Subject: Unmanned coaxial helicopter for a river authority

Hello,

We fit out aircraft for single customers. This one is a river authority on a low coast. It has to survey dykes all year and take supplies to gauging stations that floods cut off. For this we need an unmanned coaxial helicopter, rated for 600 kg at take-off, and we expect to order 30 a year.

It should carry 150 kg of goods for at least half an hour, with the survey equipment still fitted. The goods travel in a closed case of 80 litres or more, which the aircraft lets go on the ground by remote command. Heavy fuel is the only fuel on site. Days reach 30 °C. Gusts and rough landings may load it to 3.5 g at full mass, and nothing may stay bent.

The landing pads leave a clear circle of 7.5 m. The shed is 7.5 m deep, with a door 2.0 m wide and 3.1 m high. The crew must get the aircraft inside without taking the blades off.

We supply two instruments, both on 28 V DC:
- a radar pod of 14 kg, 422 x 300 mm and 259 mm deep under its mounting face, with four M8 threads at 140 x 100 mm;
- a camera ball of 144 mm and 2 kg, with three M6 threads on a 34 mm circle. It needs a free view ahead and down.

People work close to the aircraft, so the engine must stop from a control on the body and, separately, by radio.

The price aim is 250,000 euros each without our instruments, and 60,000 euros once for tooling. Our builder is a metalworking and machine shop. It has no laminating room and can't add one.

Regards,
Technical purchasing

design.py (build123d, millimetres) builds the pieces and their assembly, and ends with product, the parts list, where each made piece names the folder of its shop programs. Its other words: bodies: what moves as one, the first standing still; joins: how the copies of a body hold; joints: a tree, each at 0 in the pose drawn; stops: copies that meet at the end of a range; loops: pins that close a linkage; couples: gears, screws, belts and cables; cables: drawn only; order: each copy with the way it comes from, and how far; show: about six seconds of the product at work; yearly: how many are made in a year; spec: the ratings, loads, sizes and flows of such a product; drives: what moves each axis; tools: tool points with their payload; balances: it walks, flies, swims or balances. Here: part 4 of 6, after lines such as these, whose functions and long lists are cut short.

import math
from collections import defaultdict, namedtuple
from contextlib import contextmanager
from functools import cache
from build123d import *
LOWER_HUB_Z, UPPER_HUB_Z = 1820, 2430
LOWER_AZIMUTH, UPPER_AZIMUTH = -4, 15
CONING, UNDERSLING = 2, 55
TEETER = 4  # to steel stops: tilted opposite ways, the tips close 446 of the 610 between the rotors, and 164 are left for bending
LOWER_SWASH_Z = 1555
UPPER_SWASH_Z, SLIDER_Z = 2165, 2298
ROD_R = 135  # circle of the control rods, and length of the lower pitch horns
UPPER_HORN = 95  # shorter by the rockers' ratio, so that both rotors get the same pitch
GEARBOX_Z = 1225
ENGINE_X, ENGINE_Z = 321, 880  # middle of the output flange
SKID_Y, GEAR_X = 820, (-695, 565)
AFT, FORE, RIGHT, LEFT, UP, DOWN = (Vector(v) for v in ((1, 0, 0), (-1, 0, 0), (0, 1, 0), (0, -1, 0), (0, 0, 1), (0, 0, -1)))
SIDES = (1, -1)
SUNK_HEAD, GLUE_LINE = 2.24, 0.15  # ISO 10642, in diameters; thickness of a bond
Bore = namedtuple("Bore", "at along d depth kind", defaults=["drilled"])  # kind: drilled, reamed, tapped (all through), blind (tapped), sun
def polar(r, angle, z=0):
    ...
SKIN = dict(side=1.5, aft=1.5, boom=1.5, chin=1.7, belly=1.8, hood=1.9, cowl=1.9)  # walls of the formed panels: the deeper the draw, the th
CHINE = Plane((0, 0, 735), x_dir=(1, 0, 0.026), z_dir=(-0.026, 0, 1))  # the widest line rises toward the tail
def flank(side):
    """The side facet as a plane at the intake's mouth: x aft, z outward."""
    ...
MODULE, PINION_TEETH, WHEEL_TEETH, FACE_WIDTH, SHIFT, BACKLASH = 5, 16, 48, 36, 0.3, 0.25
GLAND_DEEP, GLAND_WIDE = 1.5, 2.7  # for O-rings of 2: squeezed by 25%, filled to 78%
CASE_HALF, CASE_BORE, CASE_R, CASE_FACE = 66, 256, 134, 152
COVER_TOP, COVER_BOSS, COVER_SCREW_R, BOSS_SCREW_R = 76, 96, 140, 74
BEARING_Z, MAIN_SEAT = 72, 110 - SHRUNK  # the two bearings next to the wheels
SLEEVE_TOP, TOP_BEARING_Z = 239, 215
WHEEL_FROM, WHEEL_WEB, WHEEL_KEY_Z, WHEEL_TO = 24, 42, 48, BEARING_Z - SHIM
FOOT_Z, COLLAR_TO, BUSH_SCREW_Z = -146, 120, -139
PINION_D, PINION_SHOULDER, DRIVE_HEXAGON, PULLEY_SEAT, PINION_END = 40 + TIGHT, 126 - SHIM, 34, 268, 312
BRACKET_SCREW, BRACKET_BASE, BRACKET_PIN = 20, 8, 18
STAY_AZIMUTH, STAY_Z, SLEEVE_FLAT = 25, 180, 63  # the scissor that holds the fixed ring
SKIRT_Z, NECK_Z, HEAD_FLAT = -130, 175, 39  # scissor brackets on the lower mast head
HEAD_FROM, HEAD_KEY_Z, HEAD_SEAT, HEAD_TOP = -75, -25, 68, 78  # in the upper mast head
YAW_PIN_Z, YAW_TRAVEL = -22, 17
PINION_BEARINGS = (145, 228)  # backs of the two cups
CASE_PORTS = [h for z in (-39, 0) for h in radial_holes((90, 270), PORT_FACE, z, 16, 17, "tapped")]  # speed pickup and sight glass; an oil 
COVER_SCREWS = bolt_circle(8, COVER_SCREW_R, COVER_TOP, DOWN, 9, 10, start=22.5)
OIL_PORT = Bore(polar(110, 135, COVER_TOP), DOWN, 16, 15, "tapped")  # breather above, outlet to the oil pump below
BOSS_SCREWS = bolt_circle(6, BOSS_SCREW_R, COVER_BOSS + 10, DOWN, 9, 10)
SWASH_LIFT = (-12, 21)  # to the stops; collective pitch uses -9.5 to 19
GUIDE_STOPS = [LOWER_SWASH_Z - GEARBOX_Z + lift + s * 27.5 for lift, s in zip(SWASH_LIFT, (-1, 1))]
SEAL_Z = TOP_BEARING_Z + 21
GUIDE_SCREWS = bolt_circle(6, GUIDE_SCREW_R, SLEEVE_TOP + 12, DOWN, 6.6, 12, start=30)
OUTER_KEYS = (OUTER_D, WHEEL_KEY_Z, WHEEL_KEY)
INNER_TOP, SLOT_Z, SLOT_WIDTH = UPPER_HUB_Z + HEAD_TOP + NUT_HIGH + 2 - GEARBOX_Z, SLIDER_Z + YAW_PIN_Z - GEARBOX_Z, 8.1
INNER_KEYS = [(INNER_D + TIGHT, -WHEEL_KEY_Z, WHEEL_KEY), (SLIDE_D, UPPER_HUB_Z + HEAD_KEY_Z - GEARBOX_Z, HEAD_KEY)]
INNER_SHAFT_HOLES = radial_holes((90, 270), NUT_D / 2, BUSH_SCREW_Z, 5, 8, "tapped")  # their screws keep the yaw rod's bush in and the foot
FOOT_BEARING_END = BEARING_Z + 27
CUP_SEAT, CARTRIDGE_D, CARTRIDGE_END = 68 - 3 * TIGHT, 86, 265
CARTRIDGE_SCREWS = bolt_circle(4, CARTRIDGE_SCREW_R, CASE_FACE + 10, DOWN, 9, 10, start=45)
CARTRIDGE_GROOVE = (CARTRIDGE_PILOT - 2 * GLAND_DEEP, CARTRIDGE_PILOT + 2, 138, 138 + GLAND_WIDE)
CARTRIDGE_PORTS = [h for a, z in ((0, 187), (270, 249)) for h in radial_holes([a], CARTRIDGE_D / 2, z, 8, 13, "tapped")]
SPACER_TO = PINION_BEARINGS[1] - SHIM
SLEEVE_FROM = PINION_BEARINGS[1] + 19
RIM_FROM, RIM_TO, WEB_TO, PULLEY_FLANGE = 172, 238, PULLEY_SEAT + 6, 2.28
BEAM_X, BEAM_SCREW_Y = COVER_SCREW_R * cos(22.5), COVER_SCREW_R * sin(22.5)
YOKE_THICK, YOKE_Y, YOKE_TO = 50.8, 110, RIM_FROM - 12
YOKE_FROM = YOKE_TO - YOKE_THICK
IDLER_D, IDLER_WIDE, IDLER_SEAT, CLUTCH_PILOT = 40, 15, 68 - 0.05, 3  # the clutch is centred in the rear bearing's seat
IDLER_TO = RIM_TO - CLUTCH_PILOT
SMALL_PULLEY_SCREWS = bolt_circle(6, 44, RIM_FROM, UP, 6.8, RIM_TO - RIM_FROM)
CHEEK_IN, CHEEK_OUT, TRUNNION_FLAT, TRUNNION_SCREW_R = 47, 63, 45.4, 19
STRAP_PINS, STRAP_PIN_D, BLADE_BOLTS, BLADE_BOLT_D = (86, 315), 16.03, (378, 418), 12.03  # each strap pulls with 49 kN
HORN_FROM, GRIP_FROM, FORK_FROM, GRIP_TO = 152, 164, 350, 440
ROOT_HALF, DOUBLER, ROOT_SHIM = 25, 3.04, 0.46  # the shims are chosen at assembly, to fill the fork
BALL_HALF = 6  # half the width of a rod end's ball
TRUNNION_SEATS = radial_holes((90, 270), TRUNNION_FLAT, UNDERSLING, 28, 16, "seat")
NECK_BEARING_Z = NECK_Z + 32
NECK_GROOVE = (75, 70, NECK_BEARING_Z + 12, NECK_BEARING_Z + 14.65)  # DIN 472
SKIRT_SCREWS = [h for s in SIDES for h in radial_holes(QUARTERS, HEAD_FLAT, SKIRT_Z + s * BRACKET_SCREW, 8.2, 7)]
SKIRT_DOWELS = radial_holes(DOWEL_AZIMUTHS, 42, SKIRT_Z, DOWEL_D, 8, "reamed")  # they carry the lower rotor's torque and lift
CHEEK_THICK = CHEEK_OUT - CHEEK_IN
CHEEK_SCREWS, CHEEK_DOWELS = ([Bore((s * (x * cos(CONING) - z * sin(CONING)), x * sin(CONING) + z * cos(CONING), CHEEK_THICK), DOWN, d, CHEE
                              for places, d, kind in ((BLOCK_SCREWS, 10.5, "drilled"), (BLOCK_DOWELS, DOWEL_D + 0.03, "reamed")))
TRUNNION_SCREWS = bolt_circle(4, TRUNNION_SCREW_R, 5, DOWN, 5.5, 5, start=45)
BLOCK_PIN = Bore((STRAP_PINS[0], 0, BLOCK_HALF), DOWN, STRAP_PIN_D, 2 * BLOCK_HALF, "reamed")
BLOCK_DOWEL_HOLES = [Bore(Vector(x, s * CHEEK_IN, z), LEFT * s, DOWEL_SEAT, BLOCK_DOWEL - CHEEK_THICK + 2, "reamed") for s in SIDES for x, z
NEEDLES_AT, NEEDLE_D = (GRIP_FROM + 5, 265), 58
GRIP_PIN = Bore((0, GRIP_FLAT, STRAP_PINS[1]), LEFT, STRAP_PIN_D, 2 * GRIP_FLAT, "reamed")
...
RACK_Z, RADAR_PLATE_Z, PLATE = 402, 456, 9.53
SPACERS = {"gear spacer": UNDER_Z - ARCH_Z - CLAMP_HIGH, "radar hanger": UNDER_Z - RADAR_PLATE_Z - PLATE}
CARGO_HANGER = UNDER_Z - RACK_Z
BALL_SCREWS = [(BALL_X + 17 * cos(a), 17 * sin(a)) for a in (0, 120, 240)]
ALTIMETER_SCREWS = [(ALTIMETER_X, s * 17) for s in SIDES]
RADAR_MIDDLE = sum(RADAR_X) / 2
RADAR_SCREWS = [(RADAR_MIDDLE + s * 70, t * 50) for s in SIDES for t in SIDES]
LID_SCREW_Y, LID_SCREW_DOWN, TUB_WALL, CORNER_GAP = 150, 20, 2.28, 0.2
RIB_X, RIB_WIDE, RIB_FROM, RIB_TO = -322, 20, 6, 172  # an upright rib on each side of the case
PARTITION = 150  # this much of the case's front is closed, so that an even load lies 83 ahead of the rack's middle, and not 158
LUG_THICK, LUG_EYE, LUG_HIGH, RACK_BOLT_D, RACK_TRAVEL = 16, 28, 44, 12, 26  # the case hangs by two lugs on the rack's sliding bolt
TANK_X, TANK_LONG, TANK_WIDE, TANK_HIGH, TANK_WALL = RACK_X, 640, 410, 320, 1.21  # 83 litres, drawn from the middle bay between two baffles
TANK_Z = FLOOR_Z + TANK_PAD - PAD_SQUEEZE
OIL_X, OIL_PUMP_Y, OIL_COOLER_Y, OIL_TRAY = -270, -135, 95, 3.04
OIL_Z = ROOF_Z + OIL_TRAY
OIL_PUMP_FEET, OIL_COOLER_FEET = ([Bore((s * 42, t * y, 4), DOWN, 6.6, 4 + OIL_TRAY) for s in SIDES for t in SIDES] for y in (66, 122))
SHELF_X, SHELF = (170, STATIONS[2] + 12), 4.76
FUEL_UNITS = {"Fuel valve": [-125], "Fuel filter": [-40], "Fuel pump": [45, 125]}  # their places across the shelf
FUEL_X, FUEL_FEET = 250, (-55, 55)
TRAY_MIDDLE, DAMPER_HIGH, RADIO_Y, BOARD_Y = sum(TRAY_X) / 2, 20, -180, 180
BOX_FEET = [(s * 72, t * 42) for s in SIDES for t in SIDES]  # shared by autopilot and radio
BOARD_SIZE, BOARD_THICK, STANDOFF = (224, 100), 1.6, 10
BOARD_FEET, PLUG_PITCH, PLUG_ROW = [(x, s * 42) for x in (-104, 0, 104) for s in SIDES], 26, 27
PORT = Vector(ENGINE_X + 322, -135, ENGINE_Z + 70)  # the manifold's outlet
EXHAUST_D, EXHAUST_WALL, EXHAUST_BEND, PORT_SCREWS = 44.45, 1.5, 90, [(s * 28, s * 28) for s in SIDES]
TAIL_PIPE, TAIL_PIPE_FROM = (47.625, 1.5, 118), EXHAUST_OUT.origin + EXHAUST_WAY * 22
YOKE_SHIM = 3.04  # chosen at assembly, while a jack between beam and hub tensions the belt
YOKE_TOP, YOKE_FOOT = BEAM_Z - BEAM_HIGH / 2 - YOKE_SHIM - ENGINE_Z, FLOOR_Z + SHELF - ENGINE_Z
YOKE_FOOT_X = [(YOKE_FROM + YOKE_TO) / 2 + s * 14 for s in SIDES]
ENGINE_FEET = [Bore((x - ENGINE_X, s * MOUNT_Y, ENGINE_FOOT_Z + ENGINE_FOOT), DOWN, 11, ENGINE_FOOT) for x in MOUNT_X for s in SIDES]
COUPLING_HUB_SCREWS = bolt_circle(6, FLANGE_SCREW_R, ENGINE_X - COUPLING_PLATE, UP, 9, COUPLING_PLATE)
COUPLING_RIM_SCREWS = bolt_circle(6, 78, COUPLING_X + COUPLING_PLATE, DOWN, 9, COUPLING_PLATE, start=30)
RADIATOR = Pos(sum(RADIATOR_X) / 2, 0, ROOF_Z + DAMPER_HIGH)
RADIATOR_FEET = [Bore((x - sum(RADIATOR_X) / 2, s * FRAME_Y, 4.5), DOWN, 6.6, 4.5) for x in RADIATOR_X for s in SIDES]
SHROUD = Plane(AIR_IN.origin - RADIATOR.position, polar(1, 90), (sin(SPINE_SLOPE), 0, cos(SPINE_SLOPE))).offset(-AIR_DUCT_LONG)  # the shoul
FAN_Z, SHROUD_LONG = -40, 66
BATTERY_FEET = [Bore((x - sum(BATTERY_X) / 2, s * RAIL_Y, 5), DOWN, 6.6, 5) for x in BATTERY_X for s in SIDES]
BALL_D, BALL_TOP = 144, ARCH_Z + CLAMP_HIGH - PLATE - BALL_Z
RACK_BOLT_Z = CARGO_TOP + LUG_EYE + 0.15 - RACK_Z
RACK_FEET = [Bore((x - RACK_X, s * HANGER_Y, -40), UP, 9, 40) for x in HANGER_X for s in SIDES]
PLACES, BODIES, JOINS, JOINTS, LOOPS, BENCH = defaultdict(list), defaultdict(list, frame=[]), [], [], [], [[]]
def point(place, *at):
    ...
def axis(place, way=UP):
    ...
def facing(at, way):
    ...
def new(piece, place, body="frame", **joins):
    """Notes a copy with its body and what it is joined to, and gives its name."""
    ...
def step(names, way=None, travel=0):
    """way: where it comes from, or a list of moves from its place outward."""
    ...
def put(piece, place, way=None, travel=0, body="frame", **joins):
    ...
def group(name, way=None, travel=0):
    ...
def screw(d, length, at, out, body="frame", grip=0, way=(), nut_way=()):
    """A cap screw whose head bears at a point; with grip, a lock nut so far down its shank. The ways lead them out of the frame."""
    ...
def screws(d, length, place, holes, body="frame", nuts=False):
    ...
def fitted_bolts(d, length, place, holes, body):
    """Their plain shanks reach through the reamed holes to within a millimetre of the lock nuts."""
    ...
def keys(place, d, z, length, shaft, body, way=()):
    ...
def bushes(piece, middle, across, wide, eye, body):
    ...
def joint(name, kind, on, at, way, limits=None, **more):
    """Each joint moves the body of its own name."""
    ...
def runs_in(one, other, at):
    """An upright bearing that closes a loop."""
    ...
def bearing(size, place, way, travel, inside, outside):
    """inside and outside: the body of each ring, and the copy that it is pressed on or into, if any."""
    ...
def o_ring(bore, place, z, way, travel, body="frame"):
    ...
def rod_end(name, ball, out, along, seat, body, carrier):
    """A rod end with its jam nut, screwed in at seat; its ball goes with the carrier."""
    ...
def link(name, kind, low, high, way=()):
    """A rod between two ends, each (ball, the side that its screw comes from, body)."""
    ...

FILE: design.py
def scissor(name, place, base, ball, on, ring, way=()):
    """Arm and link from a pin to a ball, both (radius, height) in the place's xz plane, with the knee outward."""
    base, ball, across = point(place, base[0], 0, base[1]), point(place, ball[0], 0, ball[1]), axis(place, RIGHT)
    line = ball - base
    ahead = (SCISSOR_ARM**2 - SCISSOR_LINK**2 + line.length**2) / 2 / line.length
    knee = base + line.normalized() * ahead + across.cross(line.normalized()) * math.copysign(math.sqrt(SCISSOR_ARM**2 - ahead**2), line.Z)
    arm, fore, along = f"{name} arm", f"{name} link", (ball - knee).normalized()
    with group(name, axis(place, AFT), 40):
        bushes("Scissor bush", knee, across, 2 * EYE_HALF, put("Scissor link", Plane(knee, along, along.cross(across)).location, body=fore), fore)
        rod_end(f"{name} end", ball, across, along, ball - along * ROD_END_OUT, fore, ring)
        put("Scissor arm", Plane(base, knee - base, (knee - base).cross(across)).location, base - knee, 40, arm)
        put("Scissor pin", facing(knee - across * (LUG_HALF + 0.1), across), across, 45, arm)
    put("Scissor pin", facing(base - across * (LUG_HALF + 0.1), across), across, 45, arm)
    screw(8, 25, ball + across * BALL_HALF, across, ring, way=way)
    joint(arm, "hinge", on, base, across)
    joint(fore, "hinge", arm, knee, across)
    if any(known["name"] == ring for known in JOINTS):
        LOOPS.append({"type": "ball", "between": [fore, ring], "at": ball, "axis": across})
    else:
        joint(ring, "ball", fore, ball, across)


def scissor_bracket(place, body):
    with group(f"scissor bracket {len(PLACES['Scissor bracket']) + 1}", axis(place, AFT), 30):
        bushes("Scissor bush", point(place, BRACKET_PIN, 0, 0), axis(place, RIGHT), 2 * EYE_HALF, put("Scissor bracket", place, body=body), body)
    screws(8, 20, place, BRACKET_SCREWS, body)


def bushed_lever(piece, place, eyes, way, body):
    with group(f"bushed {body}", way, 40):
        name = put(piece, place, body=body)
        for x in eyes:
            bushes("Lever bush", point(place, x, 0, LEVER_THICK / 2), axis(place), LEVER_THICK, name, body)


def servo(name, place, way, limits):
    with group(name, way, 60):
        case, output, horn = new("Servo case", place), new("Servo output", place, name), place * Pos(0, 0, 4)
        step([case, output])
        put("Servo horn", horn, axis(place), 15, name, clamp=output)
        screws(5, 25, horn, PINCH_HOLES[:1], name)
        put("Panel screw", place * Pos(0, 0, 16), axis(place), 12, name)
    screws(5, 12, place, SERVO_FEET)
    joint(name, "hinge", "frame", place.position, axis(place), limits)


def across_frame(x, z):
    return Pos(x, 0, z) * Rot(0, 0, 90)


def slanting(x0, z0, x1, y):
    """The place of a strut from a lower tube's top at x0 to an upper tube's underside at x1."""
    return Plane(((x0 + x1) / 2, y, (z0 + EAVES_Z) / 2), (x1 - x0, 0, EAVES_Z - z0), LEFT * (x1 - x0)).location


def member(piece, place, way=None, travel=0, used=None, body="frame", sleeves="weld", **joins):
    """A tube of the frame, with crush sleeves in those of its holes that are used."""
    holes = [hole for k, hole in enumerate(BARS[piece.lower()].holes) if used is None or k in used]
    if not holes:
        return put(piece, place, way, travel, **joins)
    with group(f"{piece.lower()} {len(PLACES[piece]) + 1}", way, travel):
        tube = put(piece, place, body=body, **joins)
        for hole in holes:
            bolt = next(bolt for bolt, d in SLEEVE_HOLES.items() if d == hole.d)
            put(f"Crush sleeve {bolt}x{hole.depth:.0f}", place * facing(hole.at, hole.along), axis(place, hole.along), hole.depth + 2, body, **{sleeves: tube})
    return tube


UNUSED, FOR_TANK, FOR_SHELF, FOR_FORMER = (), (0, 1, 2, 3), (0, 1), (4, 5)


def weld_frame():
    low = {1: member("Lower longeron", Pos(FRAME_MIDDLE, FRAME_Y, LOW_Z))}
    floor = [member("Cross member", across_frame(x, LOW_Z), UP, 40, used, weld=low[1]) for x, used in zip((*STATIONS[:3], HANGER_X[1]), (UNUSED, FOR_TANK + FOR_FORMER, FOR_SHELF + FOR_FORMER, FOR_TANK))]
    floor += [member("Engine bearer", across_frame(x, LOW_Z), UP, 40, weld=low[1]) for x in MOUNT_X]
    low[-1] = member("Lower longeron", Pos(FRAME_MIDDLE, -FRAME_Y, LOW_Z), LEFT, 40, weld=floor)
    high, rear = [], []
    for s in SIDES:
        y = s * FRAME_Y
        truss = [member("Upright", Plane((x, y, MIDDLE_Z), UP, RIGHT).location, UP, 40, weld=low[s]) for x in STATIONS]
        rear.append(truss[-1])
        struts = [("Front diagonal", GEAR_X[0] + GEAR_CLEAR, STATIONS[1] - STRUT_CLEAR), ("Gear strut", GEAR_X[1] - GEAR_CLEAR, STATIONS[2] + STRUT_CLEAR),
                  ("Rear diagonal", GEAR_X[1] + GEAR_CLEAR, STATIONS[3] - STRUT_CLEAR), *(("Lift strut", t * (STATIONS[2] - STRUT_CLEAR), t * BEAM_X) for t in SIDES),
                  ("Centre diagonal", DIAGONAL_FOOT, DIAGONAL_HEAD)]
        truss += [put(piece, slanting(x0, FLOOR_Z, x1, y), RIGHT * s, 40, weld=low[s]) for piece, x0, x1 in struts]
        high.append(member("Upper longeron", Pos(FRAME_MIDDLE, y, HIGH_Z), UP, 40, weld=truss))
    roof = [member("Cross member", across_frame(x, HIGH_Z), UP, 40, used, weld=high) for x, used in zip((*STATIONS[:2], STATIONS[3]), (UNUSED, FOR_SHELF + FOR_FORMER, FOR_FORMER))]
    rails = []
    for s in SIDES:
        member("Gearbox beam", across_frame(s * BEAM_X, BEAM_Z), UP, 110, weld=high)
        member("Tail member", across_frame(FRAME_BACK - DEEP / 2, TAIL_Z + s * TAIL_BOLT), AFT, 60, weld=rear)
        rails.append(member("Nose rail", Pos(RAIL_MIDDLE, s * RAIL_Y, RAIL_TOP - DEEP / 2), FORE, 40, weld=floor[0]))
        put("Nose brace", slanting(BRACE_X, RAIL_TOP, STATIONS[0], s * RAIL_Y), RIGHT * s, 40, weld=[rails[-1], roof[0]])
    for x in (RAIL_FRONT, TIE_X):
        member("Nose tie", across_frame(x + TUBE / 2, RAIL_TOP - TUBE / 2), UP, 40, weld=rails)


def fit_former(piece, name, way, travel, bolts=(), sides=SIDES, **joins):
    x, tabs = FORMERS[name]
    with group(f"{piece.lower()} {len(PLACES[piece]) + 1}", way, travel):
        sheet = put(piece, Plane.YZ.offset(x).location, **joins)
        for _, at, n in (tab_fold(x, tab, s) for tab in tabs for s in sides):
            put("Clinch nut", facing(at - n * FORMER, -n), -n, 4, press=sheet)
        if name == "rear":
            put("Engine controller", Plane.YZ.offset(x + FORMER).location, AFT, 40)
            for y, z in GROMMETS:
                put("Grommet", facing((x, y, z), AFT), AFT, 8, snap=sheet)
            put("Kill receiver", Plane.YZ.offset(x + FORMER).location * Pos(KILL_Y, KILL_Z), AFT, 40)
            for y, z in (*ECU_BOLTS, *KILL_BOLTS):
                screw(6, 16, (x + FORMER + 4, y, z), AFT, grip=FORMER + 4)
    head, out = (x + FORMER, AFT) if name == "rear" else (x - TUBE * (name == "main"), FORE)
    for y, z, d in bolts:
        screw(8 if d > 8 else 6, 40 if d > 8 else 35, (head, y, z), out, grip=FORMER + TUBE, way=[FORE * 40, DOWN * 200] * name.endswith("keel"))


def fit_side_formers(name):
    for hand, s in (("Right", 1), ("Left", -1)):
        fit_former(f"{hand} {name} former", name, RIGHT * s, 300, [b for b in UPRIGHT_BOLTS if b[0] * s > 0], [s])
        put("Loom grommet", facing((FORMERS[name][0], s * EAR_Y, EAR_Z), AFT), AFT, 8, snap=f"{hand} {name} former-1")


def fit_formers_and_tail():
    fit_former("Front bulkhead", "front", FORE, 950, UPRIGHT_BOLTS)
    fit_former("Cheek former", "cheek", UP, 120, TIE_BOLTS)
    fit_former("Nose former", "nose", FORE, 60)
    put("Trim weight", Pos(RAIL_FRONT + TUBE, 0, RAIL_TOP - TUBE / 2), DOWN, 80)
    for y, z, _ in TIE_BOLTS:
        screw(6, 65, (RAIL_FRONT - FORMER, y, z), FORE, grip=FORMER + TUBE + TRIM_THICK)
    fit_former("Cowl bow", "bow", UP, 60, [(s * BOW_Y, HIGH_Z, 9) for s in SIDES])
    for name in ("fore keel", "aft keel"):
        fit_former("Keel former", name, DOWN, 60, KEEL_BOLTS)
    fit_former("Rear bulkhead", "rear", AFT, 60, UPRIGHT_BOLTS)
    with group("tail", AFT, 60):
        spar = member("Tail spar", Pos(SPAR_MIDDLE, 0, TAIL_Z))
        put("Fin post", FIN.location * Pos(FIN_POST_X, 0, 0), FIN.z_dir, FIN_POST_HOLE.depth, weld=spar)
        fit_former("Tip former", "tip", FORE, 1600, weld=spar)
        fit_former("Tail former", "tail", FORE, 1090, weld=spar)
        fit_former("Boom former", "boom", FORE, 770, weld=spar)
        fit_former("Knee former", "knee", FORE, 450, weld=spar)
        put("Tail plate", Plane.YZ.offset(FRAME_BACK + FORMER).location, FORE, 20, weld=spar)
        middles = [Vector(TAIL_STAY_FROM + TAIL_STAY / 2, s * (SPAR_HIGH + SLIM) / 2, HIGH_Z - TAIL_STAY / 2) for s in SIDES]
        stays = [put("Tail stay", Plane(at, AFT + DOWN, LEFT).location, RIGHT * at.Y, 40, weld=spar) for at in middles]
        put("Stay plate", Plane.YZ.offset(FRAME_BACK + FORMER).location, FORE, 20, weld=stays)
        put("Tip grommet", facing((FORMERS["tip"][0], *TIP_LEAD), AFT), AFT, 8, snap="Tip former-1")
        for x in GNSS_X:
            put("Satellite aerial", Pos(x, 0, SPAR_TOP), UP, 20)
            screw(6, 90, (x, 0, SPAR_TOP - SPAR_HIGH), DOWN)
    for y, z in TAIL_BOLTS:
        screw(8, 75, (SPAR_FROM, y, z), AFT, grip=SPAR_FROM - FRAME_BACK + DEEP)
    for y, z in STAY_BOLTS:
        screw(8, 45, (TAIL_STAY_FROM, y, z), AFT, grip=STAY_PLATE + FORMER + TUBE)


def fit_fuel_system():
    for x, member in zip(HANGER_X, ("Cross member-2", "Cross member-4")):
        put("Tank pad", Pos(x, 0, FLOOR_Z), UP, 20, glue=member)
        for s in SIDES:
            put("Cargo hanger", Pos(x, s * HANGER_Y, UNDER_Z - CARGO_HANGER / 2), DOWN, 20)
            screw(8, 40, (x, s * HANGER_Y, FLOOR_Z), UP, way=[AFT * 60, UP * 700])
    with group("tank", [UP * 66, AFT * 750, UP * 900]):
        ends = [Pos(TANK_X, 0, TANK_Z), Pos(TANK_X, 0, TANK_Z + TANK_HIGH) * Rot(180, 0, 0)]
        halves = [put("Tank half", ends[0])]
        for x, s in zip(HANGER_X, SIDES):
            put("Tank baffle", Pos(x - TANK_WALL / 2, 0, TANK_Z + TANK_WALL) * Plane.YZ.location, UP, 170, weld=halves[0])
            put("Tank stop", across_frame(x + s * (TUBE + 0.5), TANK_Z - TUBE / 2), DOWN, 20, weld=halves[0])
        halves.append(put("Tank half", ends[1], UP, 170, weld=halves[0]))
        fittings = (("Sump outlet", "Drain cock"), ("Level sender", "Filler elbow"))
        for end, half, pair in zip(ends, halves, fittings):
            for piece, s in zip(pair, SIDES):
                neck = end * Rot(180, 0, 0) * Pos(0, s * NECK_Y, 0)
                name = put("Tank neck", neck, axis(neck), 20, weld=half)
                put(piece, neck * Pos(0, 0, 22), axis(neck), 340, **{"press" if piece == "Level sender" else "weld": name})
        for x in HANGER_X:
            put("Tank strap", Pos(x, 0, TANK_Z + TANK_HIGH), UP, 360)
    for x in HANGER_X:
        for s in SIDES:
            screw(6, 35, (x, s * STRAP_Y, FLOOR_Z + 1.21), UP, grip=TUBE + 1.21, way=[AFT * 60, UP * 700])
    with group("fuel shelf", [UP * 10, AFT * 40, UP * 700]):
        put("Fuel shelf", Pos(0, 0, FLOOR_Z))
        for piece, y in ((piece, y) for piece, ys in FUEL_UNITS.items() for y in ys):
            put(piece, Pos(FUEL_X, y, FLOOR_Z + SHELF), UP, 20)
            for x in FUEL_FEET:
                screw(4, 10, (FUEL_X + x, y, FLOOR_Z + SHELF + 4), UP)
    for s in SIDES:
        screw(8, 40, (STATIONS[2], s * HANGER_Y, FLOOR_Z + SHELF), UP, grip=TUBE + SHELF)


CRANK_LINE = Pos(0, 0, ENGINE_Z) * Plane.YZ.location


def fit_engine():
    place = Pos(ENGINE_X, 0, ENGINE_Z)
    for x in MOUNT_X:
        for s in SIDES:
            put("Engine mount", Pos(x, s * MOUNT_Y, FLOOR_Z), UP, 20)
            screw(10, 35, (x, s * MOUNT_Y, UNDER_Z), DOWN)
    with group("power unit", [AFT * 48, UP * 900]):
        step([new("Engine", place), new("Engine flange", place * Plane.YZ.location, "engine"), new("Coolant hose", place),
              *(new(piece, place * facing(at, AFT)) for piece, at in (("Oil filter", (150, -139, -163)), ("Starter", (370, -137, -214)), ("Flywheel", (547, 0, -185))))])
        put("Coupling", CRANK_LINE, FORE, 20, "engine")
        screws(8, 20, CRANK_LINE, COUPLING_HUB_SCREWS, "engine")
    screws(10, 25, place, ENGINE_FEET)
    for at in (point(CRANK_LINE, hole.at) for hole in COUPLING_RIM_SCREWS):
        screw(8, 20, at, AFT, "engine", way=[Vector(0, at.Y, at.Z - ENGINE_Z) / 4, RIGHT * math.copysign(500, at.Y)])
    with group("exhaust", LEFT, 200):
        header = put("Exhaust header", Pos())
        put("Exhaust flange", Plane(PORT, AFT, LEFT).location, RIGHT, 20, weld=header)
    for x, z in PORT_SCREWS:
        screw(8, 16, PORT + Vector(x, -4.76, z), LEFT)
    BENCH[-1].append({"put": [new("Exhaust lagging", Pos())], "in_place": "wound"})  # the wires that bind its ends are not drawn
    joint("engine", "hinge", "frame", place.position, AFT)


def build_gearbox():
    top, inner = Pos(0, 0, GEARBOX_Z), Pos(0, 0, GEARBOX_Z) * Rot(0, 0, UPPER_AZIMUTH)
    foot, flipped, mast = top * Rot(180, 0, 0), inner * Rot(180, 0, 0), top * Rot(0, 0, STAY_AZIMUTH)
    side = top * Plane.YZ.location
    pinion = side * Rot(0, 0, 180 / PINION_TEETH)
    tapers = (side * Pos(0, 0, PINION_BEARINGS[0]) * Rot(180, 0, 0), side * Pos(0, 0, PINION_BEARINGS[1]))
    shaft = put("Inner shaft", inner, body="upper rotor")
    put("Mast circlip", inner * Pos(0, 0, -WHEEL_FROM), DOWN, 130, "upper rotor", snap=shaft)
    keys(inner, *INNER_KEYS[0], shaft, "upper rotor")
    put("Lower bevel wheel", flipped, DOWN, 130, "upper rotor", press=shaft)
    put("Shim 50", flipped * Pos(0, 0, WHEEL_TO), DOWN, 80, "upper rotor")
    with group("bottom cover", DOWN, 100):
        cover = put("Gearbox cover", foot)
        bearing("6310", foot * Pos(0, 0, BEARING_Z), DOWN, 30, ["upper rotor", shaft], ["frame", cover])
        put("Oil outlet", foot * Pos(OIL_PORT.at), DOWN, 25)
        o_ring(256, foot, CASE_HALF - GLAND_DEEP / 2, UP, 10)
        o_ring(110, foot, COVER_BOSS - GLAND_DEEP / 2, DOWN, 10)
    with group("foot cap", DOWN, 60):
        cap = put("Foot cap", foot)
        put("Foot seal", foot * Pos(0, 0, 110) * Rot(180, 0, 0), UP, 20, press=cap)
    screws(8, 25, foot, BOSS_SCREWS)
    o_ring(50, flipped, FOOT_BEARING_END + GLAND_WIDE / 2, DOWN, 55, "upper rotor")
    put("Thrust collar", flipped, DOWN, 55, "upper rotor")
    put("Yaw rod bush", inner * Pos(0, 0, FOOT_Z), DOWN, 30, "upper rotor", press=shaft)
    put("Mast nut", flipped * Pos(0, 0, COLLAR_TO), DOWN, 35, "upper rotor")
    screws(5, 10, inner, INNER_SHAFT_HOLES, "upper rotor")
    put("Gear case", top, UP, 1400)
    screws(8, 25, foot, [h for h in COVER_SCREWS if abs(h.at.Y) > abs(h.at.X)])
    with group("mast", UP, 1300):
        cover = put("Gearbox cover", top)
        bearing("6014", top * Pos(0, 0, BEARING_Z), UP, 30, ["lower rotor", "Outer shaft-1"], ["frame", cover])
        shaft = put("Outer shaft", top, UP, 100, "lower rotor")
        put("Shim 70", top * Pos(0, 0, WHEEL_TO), DOWN, 80, "lower rotor")
        keys(top, *OUTER_KEYS, shaft, "lower rotor", [DOWN * 80])
        put("Upper bevel wheel", top, DOWN, 80, "lower rotor", press=shaft)
        put("Wheel circlip", top * Pos(0, 0, WHEEL_FROM - 2.5), DOWN, 20, "lower rotor", snap=shaft)
        o_ring(256, top, CASE_HALF - GLAND_DEEP / 2, DOWN, 70)
        o_ring(110, top, COVER_BOSS - GLAND_DEEP / 2, UP, 420)
        housing = put("Mast sleeve", mast, UP, 420)
        bearing("6014", top * Pos(0, 0, TOP_BEARING_Z), UP, 300, ["lower rotor", shaft], ["frame", housing])
        put("Breather", top * Pos(OIL_PORT.at), UP, 25)
        with group("swash guide", UP, 280):
            guide = put("Swash guide", mast)
            put("Mast seal", top * Pos(0, 0, SEAL_Z + 10) * Rot(180, 0, 0), DOWN, 20, press=guide)
        screws(6, 25, mast, GUIDE_SCREWS)
    screws(8, 25, top, COVER_SCREWS)
    put("Servo deck", Pos(0, 0, DECK_Z), UP, 1200)
    screws(8, 30, top * Pos(0, 0, DECK_THICK), BOSS_SCREWS)
    with group("input", AFT, 80):
        shaft = put("Bevel pinion", pinion, body="pinion")
        put("Shim 40", pinion * Pos(0, 0, PINION_SHOULDER), AFT, 200, "pinion")
        put("Bearing 32008 inner", tapers[0], AFT, 200, "pinion", press=shaft)
        put("Cone spacer", pinion, AFT, 180, "pinion")
        put("Shim 40", pinion * Pos(0, 0, SPACER_TO), AFT, 100, "pinion")
        with group("cartridge", AFT, 200):  # the taper bearings come apart: their cups are pressed in on the bench
            cartridge = put("Pinion cartridge", side)
            for place, way in zip(tapers, (FORE, AFT)):
                put("Bearing 32008 outer", place, way, 40, press=cartridge)
        o_ring(93, side, sum(CARTRIDGE_GROOVE[2:]) / 2, FORE, 70)
        put("Bearing 32008 inner", tapers[1], AFT, 100, "pinion", press=shaft)
        put("Input seal", side * Pos(0, 0, CARTRIDGE_END - 1) * Rot(180, 0, 0), AFT, 70, press=cartridge)
        with group("seal sleeve", AFT, 70):
            put("Seal sleeve", pinion, body="pinion")
            o_ring(40, side, SLEEVE_FROM + GLAND_WIDE / 2, FORE, 10, "pinion")
    screws(8, 25, side, CARTRIDGE_SCREWS)
    for port in CARTRIDGE_PORTS:
        put("Hose nipple", side * facing(port.at, -port.along), -axis(side, port.along), 12)
    put("Large pulley", pinion, AFT, 150, "pinion")
    put("Pulley washer", pinion * Pos(0, 0, PINION_END + 1), AFT, 10, "pinion")
    screw(12, 25, point(side, 0, 0, PINION_END + 6), AFT, "pinion")
    for piece, port in zip(("Speed pickup", "Sight glass", "Oil jet", "Oil jet"), CASE_PORTS):
        put(piece, top * facing(port.at, -port.along), -port.along, 35)
    joint("pinion", "hinge", "frame", point(side, 0, 0, PINION_BEARINGS[0]), AFT)
    joint("lower rotor", "hinge", "frame", point(top, 0, 0, BEARING_Z), UP)
    joint("upper rotor", "hinge", "frame", point(foot, 0, 0, BEARING_Z), UP)

def fit_drive():
    with group("gearbox", UP, 700):
        build_gearbox()
    for s in SIDES:
        for t in SIDES:
            screw(8, 130, (s * BEAM_X, t * BEAM_SCREW_Y, BEAM_Z - BEAM_HIGH / 2), DOWN, way=[RIGHT * t * 600])
    drum, pads = CRANK_LINE * Rot(0, 0, 30), [Vector(BEAM_X, s * YOKE_Y, ENGINE_Z + YOKE_TOP) for s in SIDES]
    with group("belt yoke", [RIGHT * 7, AFT * 230, UP * 900]):  # its leg passes between the fuel filter and the pumps
        axle = put("Pulley axle", CRANK_LINE)
        with group("small pulley", AFT, 75):
            pulley = put("Small pulley", drum, body="engine")
            for x, way in ((RIM_FROM, FORE), (IDLER_TO - IDLER_WIDE, AFT)):
                bearing("6008", drum * Pos(0, 0, x), way, 20, ["frame"], ["engine", pulley])
        put("Axle circlip", CRANK_LINE * Pos(0, 0, IDLER_TO), AFT, 12, snap=axle)
        put("Pulley flange", drum * Pos(0, 0, RIM_TO), AFT, 10, "engine")
        put("Clutch", CRANK_LINE, AFT, 20, "engine")
        put("Pulley flange", drum * Pos(0, 0, RIM_FROM - PULLEY_FLANGE), FORE, 70, "engine")
        screws(6, 80, drum * Pos(0, 0, -PULLEY_FLANGE), SMALL_PULLEY_SCREWS, "engine")
        put("Belt yoke", CRANK_LINE * Pos(0, 0, YOKE_FROM), FORE, 55, press=axle)
    BENCH[-1].append({"put": [new("Drive belt", Plane((0, 0, GEARBOX_Z), DOWN, AFT).location)], "in_place": "wound"})  # endless: passed over the clutch and worked onto the pulleys
    for pad in pads:
        put("Yoke shim", Pos(pad), [FORE * 30, RIGHT * 4 * pad.Y])
        screw(10, 130, pad + UP * (YOKE_SHIM + BEAM_HIGH), UP, way=[RIGHT * 4 * pad.Y])
    for x in YOKE_FOOT_X:
        screw(6, 16, (x, 0, FLOOR_Z), DOWN)


def fit_radiator():
    for x in RADIATOR_X:
        for s in SIDES:
            put("Damper", Pos(x, s * FRAME_Y, ROOF_Z), UP, 20)
            screw(6, 30, (x, s * FRAME_Y, EAVES_Z), DOWN)
    shroud = RADIATOR * SHROUD.location
    step([new("Radiator", RADIATOR), new("Fan", shroud * Pos(0, 0, FAN_Z), "fan")], UP, 200)
    screws(6, 10, RADIATOR, RADIATOR_FEET)
    put("Air duct", shroud, axis(shroud), 40, glue="Radiator-1")
    joint("fan", "hinge", "frame", point(shroud, 0, 0, FAN_Z), axis(shroud))


LOWER, UPPER = Rot(0, 0, LOWER_AZIMUTH), Rot(0, 0, UPPER_AZIMUTH)
HUBS = {"lower": (LOWER * Pos(0, 0, LOWER_HUB_Z), 1, ROD_R), "upper": (UPPER * Pos(0, 0, UPPER_HUB_Z), -1, UPPER_HORN)}  # place, hand, horn


def pitch_axes(level):
    return [(f"{level} pitch {k + 1}", HUBS[level][0] * Rot(0, 0, 180 * k) * Rot(0, -CONING, 0)) for k in range(2)]


def horn_ends(level):
    _, hand, horn = HUBS[level]
    return [(point(span, 0, hand * horn, 0), axis(span, FORE), name) for name, span in pitch_axes(level)]


def dress_mast_head(level, shaft):
    hub, rotor = HUBS[level][0], f"{level} rotor"
    head = put(f"{level.title()} mast head", hub, body=rotor, press=shaft)
    put("Teeter stop", hub, DOWN, 160, rotor, glue=head)
    for seat in TRUNNION_SEATS:
        put("Teeter bush", hub * facing(seat.at, -seat.along), -axis(hub, seat.along), 20, rotor, press=head)


def fit_hub(level, travel):
    (hub, hand, horn), yoke = HUBS[level], f"{level} teeter"
    cheeks = [hub * Plane((0, s * CHEEK_IN, 0), FORE * s, RIGHT * s).location for s in SIDES]
    joint(yoke, "hinge", f"{level} rotor", point(hub, 0, 0, UNDERSLING), axis(hub, RIGHT), (-TEETER, TEETER))
    with group(f"{level} hub", UP, travel):
        put("Hub cheek", cheeks[0], body=yoke)
        for name, span in pitch_axes(level):
            with group(f"{name} spindle", -axis(cheeks[0]), 30):
                hub_block = put("Hub block", span, body=yoke)
                for hole in BLOCK_DOWEL_HOLES:
                    put("Block dowel", span * facing(hole.at - hole.along * CHEEK_THICK, hole.along), -axis(span, hole.along), 20, yoke, press=hub_block)
                put("Spindle", span * Plane.YZ.location, axis(span, AFT), 70, yoke)
                step([new("Strap inner half", span * Pos(STRAP_PINS[0], 0), yoke), new("Strap outer half", span * Pos(STRAP_PINS[1], 0) * Rot(0, 0, 180), name)], axis(span, AFT), 230)
                fitted_bolts(16, 90, span, [BLOCK_PIN], yoke)
        screws(10, 35, cheeks[0], CHEEK_SCREWS, yoke)
        put("Hub cheek", cheeks[1], axis(cheeks[1]), 20, yoke)
        screws(10, 35, cheeks[1], CHEEK_SCREWS, yoke)
        for name, span in pitch_axes(level):
            line, out = span * Plane.YZ.location, axis(span, AFT)
            arm = line * Rot(0, 0, 90 - 90 * hand)
            with group(f"{name} grip", out, 330):
                grip = put("Blade grip", line, body=name)
                put("Needle bearing", line * Pos(0, 0, NEEDLES_AT[1]), -out, 125, name, press=grip)
                put("Needle spacer", line * Pos(0, 0, NEEDLES_AT[0] + 20), -out, 105, name)
                put("Needle bearing", line * Pos(0, 0, NEEDLES_AT[0]), -out, 30, name, press=grip)
                put("Grip seal", line * Pos(0, 0, GRIP_FROM + 0.7), -out, 10, name, press=grip)
                put(f"{level.title()} pitch horn", arm * Pos(0, 0, HORN_FROM), -out, 10, name)
                screws(5, 25, arm * Pos(0, 0, HORN_FROM), HORN_SCREWS, name)
                put("Horn post", arm * Pos(horn, 0, 0), -out, 10, name)
                screw(10, 30, point(arm, horn, 0, GRIP_FROM), out, name)
            fitted_bolts(16, 105, line, [GRIP_PIN], name)
            joint(name, "hinge", yoke, point(span, NEEDLES_AT[0], 0, 0), out * hand)  # its link keeps it within -15 and 19, and the strap would not let it turn round
    for cheek in cheeks:
        pin = cheek * Pos(0, UNDERSLING, CHEEK_THICK)
        put("Trunnion", pin, axis(pin), 35, yoke)
        screws(5, 16, pin, TRUNNION_SCREWS, yoke)


def fit_lower_rotor():
    centre = Pos(0, 0, LOWER_SWASH_Z)
    turning, hub = centre * LOWER, HUBS["lower"][0]
    scissor_bracket(Rot(0, 0, STAY_AZIMUTH) * Pos(SLEEVE_FLAT, 0, GEARBOX_Z + STAY_Z), "frame")
    for k, place in enumerate(SWASH_SERVOS):
        servo(f"swash servo {k + 1}", place, UP, (-33, 35))
    with group("lower swashplate", UP, 1020):
        fixed = put("Fixed swash ring", centre, body="lower swash tilt")
        bearing("GE80", centre, UP, 60, ["lower swash lift"], ["lower swash tilt", fixed])
        with group("turning ring", UP, 40):
            ring = put("Turning swash ring", turning, body="turning ring")
            bearing("K14008", centre * Pos(0, 0, 14.5), UP, 15, ["lower swash tilt", fixed], ["turning ring", ring])
        for piece, place, holes, body in (("Fixed retainer", centre, FIXED_RING.screws, "lower swash tilt"), ("Turning retainer", turning, TURNING_RING.screws, "turning ring")):
            put(piece, place * Pos(0, 0, 22.5), UP, 15, body)
            screws(4, 10, place * Pos(0, 0, RETAINER_THICK), holes, body)
    put("Guide circlip", Pos(0, 0, GEARBOX_Z + GUIDE_STOPS[1]), UP, 920, snap="Swash guide-1")
    joint("lower swash lift", "slide", "frame", centre.position, UP, SWASH_LIFT)
    joint("lower swash tilt", "ball", "lower swash lift", centre.position, UP)
    runs_in("lower swash tilt", "turning ring", point(centre, 0, 0, 18.5))
    scissor("stay", Rot(0, 0, STAY_AZIMUTH), (SLEEVE_FLAT + BRACKET_PIN, GEARBOX_Z + STAY_Z), (FIXED_RING.lug_r, LOWER_SWASH_Z + FIXED_ARMS_Z), "frame", "lower swash tilt",
            [polar(120, STAY_AZIMUTH), UP * 300])
    for k, (place, a) in enumerate(zip(SWASH_SERVOS, SERVO_AZIMUTHS)):
        link(f"servo rod {k + 1}", "short", (point(place, SERVO_HORN, 0, SERVO_NOSE), axis(place), f"swash servo {k + 1}"), (polar(ROD_R, a, LOWER_SWASH_Z + FIXED_ARMS_Z), polar(1, a), "lower swash tilt"),
             [polar(120, a), UP * 300])
    with group("lower mast head", UP, 870):
        dress_mast_head("lower", "Outer shaft-1")
    for hole in SKIRT_DOWELS:
        put("Skirt dowel", hub * facing(hole.at, hole.along), -axis(hub, hole.along), 16, "lower rotor", press="Outer shaft-1")
    screws(8, 12, hub, [h for h in SKIRT_SCREWS if abs(h.at.Y) > 1], "lower rotor")
    bearing("61910", hub * Pos(0, 0, NECK_BEARING_Z), UP, 500, ["upper rotor"], ["lower rotor", "Lower mast head-1"])
    put("Neck circlip", hub * Pos(0, 0, NECK_GROOVE[2]), UP, 480, "lower rotor", snap="Lower mast head-1")
    for k, a in enumerate(TURNING_RING.lugs):
        scissor_bracket(hub * Rot(0, 0, a) * Pos(HEAD_FLAT, 0, SKIRT_Z), "lower rotor")
        scissor(f"lower scissor {k + 1}", LOWER * Rot(0, 0, a), (HEAD_FLAT + BRACKET_PIN, LOWER_HUB_Z + SKIRT_Z), (TURNING_RING.lug_r, LOWER_SWASH_Z), "lower rotor", "turning ring")
    fit_hub("lower", 760)
    for k, (a, end) in enumerate(zip(LINK_AZIMUTHS, horn_ends("lower"))):
        link(f"lower pitch link {k + 1}", "pitch", (point(turning, polar(ROD_R, a)), axis(turning, polar(1, a)), "turning ring"), end)
    scissor_bracket(hub * Rot(0, 0, 270) * Pos(HEAD_FLAT, 0, NECK_Z), "lower rotor")


def fit_upper_rotor():
    centre, follower, slider, hub = UPPER * Pos(0, 0, UPPER_SWASH_Z), LOWER * Pos(0, 0, UPPER_SWASH_Z), UPPER * Pos(0, 0, SLIDER_Z), HUBS["upper"][0]
    with group("upper swashplate", UP, 410):
        ring = put("Upper swash ring", centre, body="upper swash tilt")
        bearing("GE50", centre, DOWN, 65, ["upper swash lift"], ["upper swash tilt", ring])
        with group("follower ring", DOWN, 25):
            outer = put("Follower swash ring", follower, body="follower ring")
            bearing("K10008", centre * Pos(0, 0, -42), DOWN, 15, ["upper swash tilt", ring], ["follower ring", outer])
        put("Race retainer", centre, DOWN, 35, "upper swash tilt")
        screws(4, 10, centre, RACE_RETAINER_SCREWS, "upper swash tilt")
        put("Follower retainer", follower * Pos(0, 0, -42 - RETAINER_THICK), DOWN, 15, "follower ring")
        screws(4, 10, follower * Pos(0, 0, -RETAINER_THICK), FOLLOWER_RING.screws, "follower ring")
    joint("upper swash lift", "slide", "upper rotor", centre.position, UP, SWASH_LIFT)
    joint("upper swash tilt", "ball", "upper swash lift", centre.position, UP)
    runs_in("upper swash tilt", "follower ring", point(centre, 0, 0, -38))
    scissor("follower scissor", LOWER * Rot(0, 0, 270), (HEAD_FLAT + BRACKET_PIN, LOWER_HUB_Z + NECK_Z), (FOLLOWER_RING.lug_r, UPPER_SWASH_Z + FOLLOWER_ARMS_Z), "lower rotor", "follower ring")
    for k, a in enumerate(LONG_ROD_AZIMUTHS):
        out = polar(1, a + LOWER_AZIMUTH)
        link(f"long rod {k + 1}", "long", (out * ROD_R + UP * LOWER_SWASH_Z, out, "turning ring"), (out * ROD_R + UP * (UPPER_SWASH_Z + FOLLOWER_ARMS_Z), out, "follower ring"))
    with group("bushed slider", UP, 270):
        sleeve_on_mast = put("Yaw slider", slider, body="yaw slider")
        for s in SIDES:
            bushes("Scissor bush", point(slider, s * SLIDER_PIN_R, 0, 0), axis(slider, RIGHT), 2 * EYE_HALF, sleeve_on_mast, "yaw slider")
    joint("yaw slider", "slide", "upper rotor", slider.position, UP, (-YAW_TRAVEL, YAW_TRAVEL))
    put("Yaw rod", UPPER * Pos(0, 0, YAW_FOOT_Z), UP, 1480, "yaw slider")
    pin = slider * facing((0, SLIDER_FLAT - 60, YAW_PIN_Z), RIGHT)
    put("Yaw pin", pin, axis(pin), 75, "yaw slider")
    put("Lock nut M6", pin * Rot(180, 0, 0), -axis(pin), 14, "yaw slider")
    for k, a in enumerate(UPPER_RING.lugs):
        scissor(f"upper scissor {k + 1}", UPPER * Rot(0, 0, a), (SLIDER_PIN_R, SLIDER_Z), (UPPER_RING.lug_r, UPPER_SWASH_Z), "yaw slider", "upper swash tilt")
    put("Mast circlip", hub * Pos(0, 0, HEAD_FROM - 2), UP, 180, "upper rotor", snap="Inner shaft-1")
    keys(UPPER * Pos(0, 0, GEARBOX_Z), *INNER_KEYS[1], "Inner shaft-1", "upper rotor")
    with group("upper mast head", UP, 180):
        dress_mast_head("upper", "Inner shaft-1")
    put("Mast nut", hub * Pos(0, 0, HEAD_TOP), UP, 20, "upper rotor")
    fit_hub("upper", 170)
    put("Mast cap", Pos(0, 0, GEARBOX_Z + INNER_TOP), UP, 20, "upper rotor", glue="Inner shaft-1")
    for k, end in enumerate(horn_ends("upper")):
        side, rocker = slider * Rot(0, 0, 180 - 180 * k), f"yaw rocker {k + 1}"
        bushed_lever("Yaw rocker", side * Pos(BALL_HALF, ROCKER_PIVOT, 0) * Plane.YZ.location, [0], axis(side, RIGHT), rocker)
        put("Lever pin", side * facing((ROCKER_SEAT, ROCKER_PIVOT, 0), AFT), axis(side, AFT), 32, "yaw slider")
        joint(rocker, "hinge", "yaw slider", point(side, 2 * BALL_HALF, ROCKER_PIVOT, 0), axis(side, AFT))
        link(f"upper pitch link {k + 1}", "short", (point(side, 0, ROCKER_OUT, 0), axis(side, FORE), rocker), end)
        link(f"rocker rod {k + 1}", "short", (point(side, 0, ROD_R, UPPER_SWASH_Z - SLIDER_Z), axis(side, RIGHT), "upper swash tilt"), (point(side, 0, ROD_R, 0), axis(side, FORE), rocker))


def fit_yaw_drive():
    foot, pin = Pos(0, 0, YAW_FOOT_Z), Vector(0, 0, YAW_FOOT_Z + YAW_LUG)
    past_diagonal = [AFT * 85, RIGHT * 600]
    bearing("6200", foot * Pos(0, 0, -9), DOWN, 15, ["yaw slider"], ["yaw cup"])
    screw(10, 25, point(foot, 0, 0, -9), DOWN, "yaw slider")
    cup = put("Yaw cup", foot, [DOWN * 30, *past_diagonal], body="yaw cup")
    put("Cup circlip", foot, UP, 15, "yaw cup", snap=cup)  # it is hung on the rod before the bearing
    with group("yaw actuator", [FORE * 170, UP * 400, RIGHT * 600]):
        put("Yaw bracket", Pos(0, 0, YAW_BRACKET_Z))
        servo("yaw servo", YAW_SERVO, DOWN, (-19, 19))
    for y in YAW_BRACKET_Y:
        screw(6, 40, (-BEAM_X - TUBE / 2 - YAW_BRACKET_THICK, y, BEAM_Z), FORE, grip=TUBE + YAW_BRACKET_THICK, way=[UP * 100, RIGHT * 600], nut_way=[DOWN * 60, RIGHT * 600])
    bushed_lever("Yaw link", Plane(pin + FORE * ROCKER_SEAT, DOWN, AFT).location, [0, YAW_LINK], past_diagonal, "yaw link")
    for at, body in ((pin, "yaw cup"), (pin + DOWN * YAW_LINK, "yaw servo")):
        put("Lever pin", facing(at + FORE * BALL_HALF, AFT), past_diagonal, body=body)
    joint("yaw link", "hinge", "yaw servo", pin + DOWN * YAW_LINK, AFT)
    joint("yaw cup", "hinge", "yaw link", pin + AFT * 4, AFT)
    runs_in("yaw cup", "yaw slider", point(foot, 0, 0, -4.5))


def fit_oil_system():
    with group("oil system", [UP * 20, AFT * 15, RIGHT * 700]):
        put("Oil tray", Pos(0, 0, ROOF_Z))
        for piece, y, feet in (("Oil pump", OIL_PUMP_Y, OIL_PUMP_FEET), ("Oil cooler", OIL_COOLER_Y, OIL_COOLER_FEET)):
            put(piece, Pos(OIL_X, y, OIL_Z), UP, 20)
            screws(6, 16, Pos(OIL_X, y, OIL_Z), feet, nuts=True)
    for s in SIDES:
        screw(8, 40, (STATIONS[1], s * HANGER_Y, OIL_Z), UP, grip=TUBE + OIL_TRAY, nut_way=[AFT * 40, RIGHT * s * 400])
        screw(6, 40, (OIL_TRAY_X, s * FRAME_Y, OIL_Z), UP, grip=TUBE + OIL_TRAY, nut_way=[RIGHT * s * 300])


TRAY_TOP = RAIL_TOP + DAMPER_HIGH + SHELF


def fit_avionics():
    battery = Pos(sum(BATTERY_X) / 2, 0, RAIL_TOP)
    put("Battery", battery, UP, 450)
    screws(6, 65, battery, [h._replace(depth=h.depth + DEEP) for h in BATTERY_FEET], nuts=True)
    feet = [(x, s * RAIL_Y) for x in TRAY_X for s in SIDES]
    for x, y in feet:
        put("Damper", Pos(x, y, RAIL_TOP), UP, 20)
        screw(6, 55, (x, y, UNDER_Z), DOWN)
    with group("avionics", [UP * 5, LEFT * 400]):
        put("Avionics tray", Pos(TRAY_MIDDLE, 0, TRAY_TOP - SHELF))
        for x, y in BOARD_FEET:
            put("Standoff", Pos(TRAY_MIDDLE + x, BOARD_Y + y, TRAY_TOP), UP, 10)
        for piece, middle, lift, thick in (("Power board", BOARD_Y, STANDOFF, BOARD_THICK), ("Autopilot", 0, 0, 4), ("Data radio", RADIO_Y, 0, 4)):
            put(piece, Pos(TRAY_MIDDLE, middle, TRAY_TOP + lift), UP, 30)
            for x, y in BOARD_FEET if lift else BOX_FEET:
                screw(4, 8 if lift else 10, (TRAY_MIDDLE + x, middle + y, TRAY_TOP + lift + thick), UP)
    for x, y in feet:
        screw(6, 10, (x, y, TRAY_TOP), UP)


PANEL_FITTINGS = {"chin": [("Master switch", "Button nut", MASTER_SWITCH)], "cowl": [("Filler cap", "Filler nut", FILLER)], "belly": [("Rod aerial", "Aerial nut", AERIALS["belly"])],
                  "aft": [("Rod aerial", "Aerial nut", AERIALS["aft"])], "boom": [("Stop button", "Button nut", STOP_BUTTON)]}


def fit_panel(zone, side, way, travel):
    piece = "Chin panel" if zone == "chin" else f"{'Right' if side > 0 else 'Left'} {zone} panel"
    fittings, stringers = [f for f in PANEL_FITTINGS.get(zone, ()) if f[2].origin.Y * side > 0], [row for row in STRINGERS if row[1] == zone]
    if fittings or stringers:
        with group(piece.lower(), way, travel):
            skin = put(piece, CHINE.location)
            for row in stringers:
                plane = stringer_place(row, side)
                put(f"{row[0].title()} stringer", plane.location, -plane.z_dir, 20, glue=skin)
            for fitting, nut, plane in fittings:
                put(fitting, plane.location, plane.z_dir, 60)
                if fitting == "Rod aerial":
                    put("Aerial plate", facing(plane.offset(-SKIN[zone]).origin, -plane.z_dir), -plane.z_dir, 50, glue=skin)
                put(nut, facing(plane.offset(-SKIN[zone] - FORMER * (fitting == "Rod aerial")).origin, -plane.z_dir), -plane.z_dir, 60)
            for plane in SHIELD_SCREWS.get(zone, ()) if side < 0 else ():
                inward = -plane.z_dir
                with group(f"nut plate {len(PLACES['Nut plate']) + 1}", inward, 20):
                    plate = put("Nut plate", facing(plane.offset(-SKIN[zone]).origin, inward), glue=skin)
                    put("Clinch nut", facing(plane.offset(-SKIN[zone] - FORMER).origin, inward), inward, 4, press=plate)
    else:
        put(piece, CHINE.location, way, travel)
    for x, tabs in FORMERS.values():
        for tab, s in ((tab, s) for tab in tabs if tab.zone == zone for s in (SIDES if zone == "chin" else [side])):
            _, at, n = tab_fold(x, tab, s)
            put(tab.screw, facing(at + n * (SKIN[zone] + 0.4 * (tab.facet == TROUGH)), n), n, 12)


def fit_landing_gear():
    with group("landing gear", DOWN, 60):
        for s in SIDES:
            leg, end = Vector(0, s * LEG.Y, LEG.Z), Pos(SKID_END, s * SKID_Y, SKID_Z)
            with group(f"{'right' if s > 0 else 'left'} skid", -leg if s < 0 else None, 70):
                skid = put("Skid", end)
                for x in GEAR_X:
                    put("Skid saddle", Plane((x, s * SKID_Y, SKID_Z), AFT, leg).location, leg, 30, weld=skid)
                for x in WHEEL_LUG_X:
                    put("Wheel lug", Plane((x, s * SKID_Y, SKID_D + 4), UP, AFT).location, UP, 20, weld=skid)
                tip = end * Pos(-SKID_STRAIGHT, 0, SKID_BEND_R) * Rot(0, SKID_BEND, 0) * facing((-SKID_TIP, 0, -SKID_BEND_R), FORE)
                for plug in (end * facing((0, 0, 0), AFT), tip):
                    put("Skid plug", plug, axis(plug), 20, glue=skid)
            if s > 0:
                for x in GEAR_X:
                    put("Cross tube", Pos(x, 0, 0), leg, 70)
            low, high = Vector(0, s * ARCH_BOLT.Y, ARCH_BOLT.Z), Vector(0, s * BRACE_Y, ARCH_Z)
            screw(8, 70, low + AFT * (GEAR_X[0] - ARCH_D / 2), FORE, grip=ARCH_D)
            middle = Plane((low + high) / 2 + AFT * (GEAR_X[1] - (ARCH_D + BRACE_D) / 2), AFT, high - low)
            with group(f"{'right' if s > 0 else 'left'} brace", FORE, 20):
                brace = put("Gear brace", middle.location)
                for out in (middle.z_dir, -middle.z_dir):
                    put("Brace plug", facing(middle.origin + out * BRACE_LONG / 2, out), out, 12, press=brace)
            for at in (low, high):
                screw(8, 100, at + AFT * (GEAR_X[1] - ARCH_D / 2 - BRACE_D), FORE, grip=ARCH_D + BRACE_D)
        for k, x in enumerate(GEAR_X):
            for s in SIDES:
                cradle, clamp = (Plane((x, s * FRAME_Y, ARCH_Z), AFT, way).location for way in (LEFT, RIGHT))
                put("Gear cradle", cradle, UP, 40, clamp=f"Cross tube-{k + 1}")
                put("Gear clamp", clamp, DOWN, 40, clamp=f"Cross tube-{k + 1}")
                screws(8, 55, clamp, CLAMP_HOLES)
            hangers("Gear spacer", (x - CLAMP_BOLT, x + CLAMP_BOLT), FRAME_Y)
    for x in (x + s * CLAMP_BOLT for x in GEAR_X for s in SIDES):
        for s in SIDES:
            screw(8, 80, (x, s * FRAME_Y, FLOOR_Z), UP, way=[RIGHT * s * 40, UP * 700])


def hangers(piece, xs, y):
    return [put(piece, Pos(x, s * y, UNDER_Z - SPACERS[piece.lower()]), UP, 20) for x in xs for s in SIDES]


def fit_payloads():
    ball, under = Pos(BALL_X, 0, BALL_Z), BALL_Z + BALL_TOP
    looking = ball * Rot(0, 0, 60)
    with group("sensors", DOWN, 60):
        put("Sensor plate", Pos(0, 0, under))
        step([new("Sensor base", ball), new("Sensor yoke", looking, "sensor pan"), new("Sensor ball", looking, "sensor tilt")], DOWN, 20)
        put("Radio altimeter", Pos(ALTIMETER_X, 0, under), DOWN, 20)
        for x, y in (*BALL_SCREWS, *ALTIMETER_SCREWS):
            screw(6, 16, (x, y, under + PLATE), UP)
        hangers("Gear spacer", SENSOR_X, RAIL_Y)
    joint("sensor pan", "hinge", "frame", point(ball, 0, 0, BALL_TOP - 9), UP)
    joint("sensor tilt", "hinge", "sensor pan", ball.position, axis(looking, RIGHT), (-90, 20))
    with group("radar", DOWN, 60):
        put("Survey radar", Pos(RADAR_MIDDLE, 0, RADAR_PLATE_Z))
        put("Radar plate", Pos(0, 0, RADAR_PLATE_Z), UP, 20)
        for x, y in RADAR_SCREWS:
            screw(8, 25, (x, y, RADAR_PLATE_Z + PLATE), UP)
        hangers("Radar hanger", RADAR_X, RAIL_Y)
    for xs, length in ((SENSOR_X, 100), (RADAR_X, 140)):
        for x in xs:
            for s in SIDES:
                screw(8, length, (x, s * RAIL_Y, RAIL_TOP), UP, way=[RIGHT * s * 30, UP * 600] if x > BRACE_X else ())
    step([new("Cargo rack", Pos(RACK_X, 0, RACK_Z)), new("Rack bolt", Pos(RACK_X, 0, RACK_Z), "cargo release")], DOWN, 20)
    screws(8, 55, Pos(RACK_X, 0, RACK_Z), RACK_FEET)
    joint("cargo release", "slide", "frame", (RACK_X, 0, RACK_Z + RACK_BOLT_Z), FORE, (0, RACK_TRAVEL))


def hang_cargo_case():
    """It is packed and shut on the ground, and lifted into the open rack."""
    case = "cargo case"
    with group(case, DOWN, 60):
        put("Cargo lid", Pos(CARGO_X, 0, CARGO_TOP) * Rot(180, 0, 0), body=case)
        for _, y in RACK_SCREWS[:2]:
            member("Cargo beam", Pos(CARGO_X, y, CARGO_TOP - THIN - CARGO_BEAM / 2), DOWN, 40, body=case, sleeves="glue")  # a weld would soften the beam where it bends most
        for x, _ in RACK_SCREWS[::2]:
            put("Cargo lug", Pos(x, 0, CARGO_TOP) * Plane.YZ.location, UP, 20, case)
        for x, y in RACK_SCREWS:
            head = Vector(x, y, CARGO_TOP - THIN - CARGO_BEAM - LARGE_WASHER)
            put("Large washer", Pos(head), DOWN, 10, case)
            screw(8, 100, head, DOWN, case)
        ends = [(Vector(CARGO_X + s * CARGO_LONG / 2, t * LID_SCREW_Y, CARGO_TOP - LID_SCREW_DOWN), AFT * s) for s in SIDES for t in (-1, 0, 1)]
        with group("cargo tub", DOWN, 60):
            tub = put("Cargo tub", Pos(CARGO_X, 0, CARGO_Z), body=case)
            put("Cargo partition", Pos(CARGO_X - CARGO_LONG / 2 + TUB_WALL + PARTITION - THIN, 0, CARGO_Z) * Plane.YZ.location, UP, 210, case, glue=tub)
            for at, out in ends:
                put("Clinch nut", facing(at - out * TUB_WALL, -out), -out, 4, case, press=tub)
            for out in (RIGHT, LEFT):
                put("Cargo rib", Plane(Vector(RIB_X, 0, CARGO_Z) + out * CARGO_WIDE / 2, UP, out).offset(GLUE_LINE).location, out, 10, case, glue=tub)
        for at, out in ends:
            put("Panel screw", facing(at + out * (THIN + 0.1), out), out, 12, case)
    BENCH[-1][-1]["aside"] = {"Rack bolt-1": FORE * RACK_TRAVEL}
    joint(case, "slide", "frame", (RACK_X, 0, CARGO_TOP), DOWN, (0, CARGO_Z - 4), after={"cargo release": RACK_TRAVEL}, comes_out=True, holds_by=["Rack bolt-1", "Cargo lug-2"])

def close_belly():
    fit_side_formers("waist")
    fit_side_formers("main")
    put("Slot cover", Plane.YZ.offset(FIREWALL_X - FORMER).location, [FORE * 40, DOWN * 60, RIGHT * 700])
    for y, z in SLOT_COVER_BOLTS:
        screw(6, 12, (FIREWALL_X - FORMER, y, z), FORE, grip=2 * FORMER, way=[FORE * 40, RIGHT * 10 * y], nut_way=[UP * 60, RIGHT * 10 * y])
    put("Air filter", Pos(AIR_FILTER) * Plane.YZ.location, [FORE * 80, RIGHT * 300])
    for y, z in AIR_FILTER_BOLTS:
        screw(6, 16, (FIREWALL_X - 4, y, z), FORE, grip=FORMER + 4)
    for zone, side in (("chin", 1), ("belly", 1), ("belly", -1)):
        fit_panel(zone, side, DOWN, 280)


def close_skin():
    for zone in ("boom", "aft", "cowl", "side", "hood"):
        for s in SIDES:
            fit_panel(zone, s, RIGHT * s, 500)
    for hand, s in (("Right", 1), ("Left", -1)):
        put("Intake scoop", flank(s).location, flank(s).z_dir, 30, glue=f"{hand} side panel-1")
    put("Heat shield", EXHAUST_OUT.offset(SHIELD_LIFT).location, EXHAUST_WAY, 60)
    for plane in (plane for row in SHIELD_SCREWS.values() for plane in row):
        put("Skin screw", plane.offset(SHIELD).location, plane.z_dir, 12)
    put("Tail pipe", facing(TAIL_PIPE_FROM, EXHAUST_WAY), EXHAUST_WAY, 50, crimp="Exhaust header-1")
    fairing = put("Fin fairing", FIN.location, FIN.z_dir, 420, glue="Fin post-1")
    put("Fin", FIN.location, FIN.z_dir, 160, glue=["Fin post-1", fairing])


def fit_blades():
    for level, (_, hand, _) in HUBS.items():
        for name, span in pitch_axes(level):
            with group(f"{name} blade", axis(span, AFT), 90):
                root = put(f"{level.title()} blade", span, body=name)
                put("Nose bar", span * nose_place(hand).location, axis(span, RIGHT) * hand, 20, name, glue=root)
                for hole in spar_holes(hand)[:NOSE_SCREWS]:
                    put("Nose screw", span * facing(hole.at + hole.along * 0.11, -hole.along), -axis(span, hole.along), 52, name)
                put(f"{level.title()} trailing body", span, axis(span), 50, name, glue=root)
                for x in BLADE_BOLTS:
                    put("Blade bush", span * Pos(x, 0, 0), axis(span), 60, name, glue=root)
                for face in (span * Rot(90 - 90 * s, 0, 0) * Pos(0, 0, BUSH_HALF) for s in SIDES):
                    doubler = put("Root doubler", face, axis(face), 10, name, glue=root)
                    put("Root shim", face * Pos(0, 0, DOUBLER), axis(face), 10, name, glue=doubler)
                fitted_bolts(8, 70, span, [Bore((x, y, BUSH_HALF + DOUBLER), DOWN, 8, 2 * (BUSH_HALF + DOUBLER)) for x, y in ROOT_BOLTS], name)
            fitted_bolts(12, 100, span * Plane.YZ.location, FORK_HOLES, name)


weld_frame()
fit_formers_and_tail()
fit_fuel_system()
fit_drive()
fit_engine()
fit_radiator()
fit_lower_rotor()
fit_upper_rotor()
fit_yaw_drive()
fit_oil_system()
fit_avionics()
close_belly()
fit_landing_gear()
fit_payloads()
hang_cargo_case()
close_skin()
fit_blades()


def copies(piece, shape):
    return [place * shape for place in PLACES[piece]]


# ---------------------------------------------------------------- Materials and bought units
MADE = {  # material and finish
    ("structural steel S355", "grey paint"): ["Lower longeron", "Upper longeron", "Upright", "Cross member", "Engine bearer", "Gearbox beam", "Nose rail", "Nose tie", "Front diagonal", "Lift strut", "Centre diagonal", "Rear diagonal", "Gear strut", "Nose brace", "Tail member",
                                              *(f"Crush sleeve {size}" for size in ("6x25", "8x25", "10x25", "6x51", "8x51", "8x102", "10x102"))],
    ("mild steel S235", "grey paint"): ["Trim weight"],
    ("aluminium 5052-H32", "aluminium"): ["Nose former", "Cheek former", "Front bulkhead", "Cowl bow", "Right waist former", "Left waist former", "Right main former", "Left main former", "Rear bulkhead",
                                          "Knee former", "Tail former", "Yaw bracket", "Tank half", "Fuel shelf", "Avionics tray", "Aerial plate", "Nut plate", "Air duct",
                                          "Boom former", "Tip former", "Keel former", "Slot cover", "Tank baffle", "Oil tray"],
    ("aluminium 5052-H32", "black paint"): ["Cargo tub", "Cargo rib", "Cargo partition", "Cargo lid"],
    ("aluminium 6061-T6", "aluminium"): ["Tail spar", "Crush sleeve 6x76", "Tail plate", "Fin post", "Skid", "Gear brace", "Skid saddle", "Skid plug", "Wheel lug", "Gear spacer", "Radar hanger", "Cargo hanger", "Sensor plate",
                                         "Radar plate", "Tank neck", "Gear case", "Gearbox cover", "Mast sleeve", "Foot cap", "Pinion cartridge", "Servo deck", "Needle spacer", "Mast cap", "Large pulley", "Belt yoke",
                                         "Side stringer", "Quarter stringer", "Keel stringer", "Tank stop", "Tail stay", "Stay plate", "Cargo beam", "Crush sleeve 8x76"],
    ("aluminium 7075-T6", "aluminium"): ["Small pulley", "Upper mast head", "Hub cheek", "Hub block", "Blade grip", "Lower pitch horn", "Upper pitch horn", "Horn post", "Fixed swash ring", "Turning swash ring",
                                         "Follower swash ring", "Upper swash ring", "Fixed retainer", "Turning retainer", "Follower retainer", "Race retainer", "Scissor bracket", "Scissor arm", "Scissor link",
                                         "Short rod", "Pitch rod", "Long rod", "Yaw slider", "Yaw rocker", "Yaw rod", "Yaw cup", "Yaw link", "Servo horn", "Pulley flange", "Cargo lug"],
    ("aluminium 7075-T6", "black anodised aluminium"): ["Lower mast head", "Swash guide", "Gear cradle", "Gear clamp"],
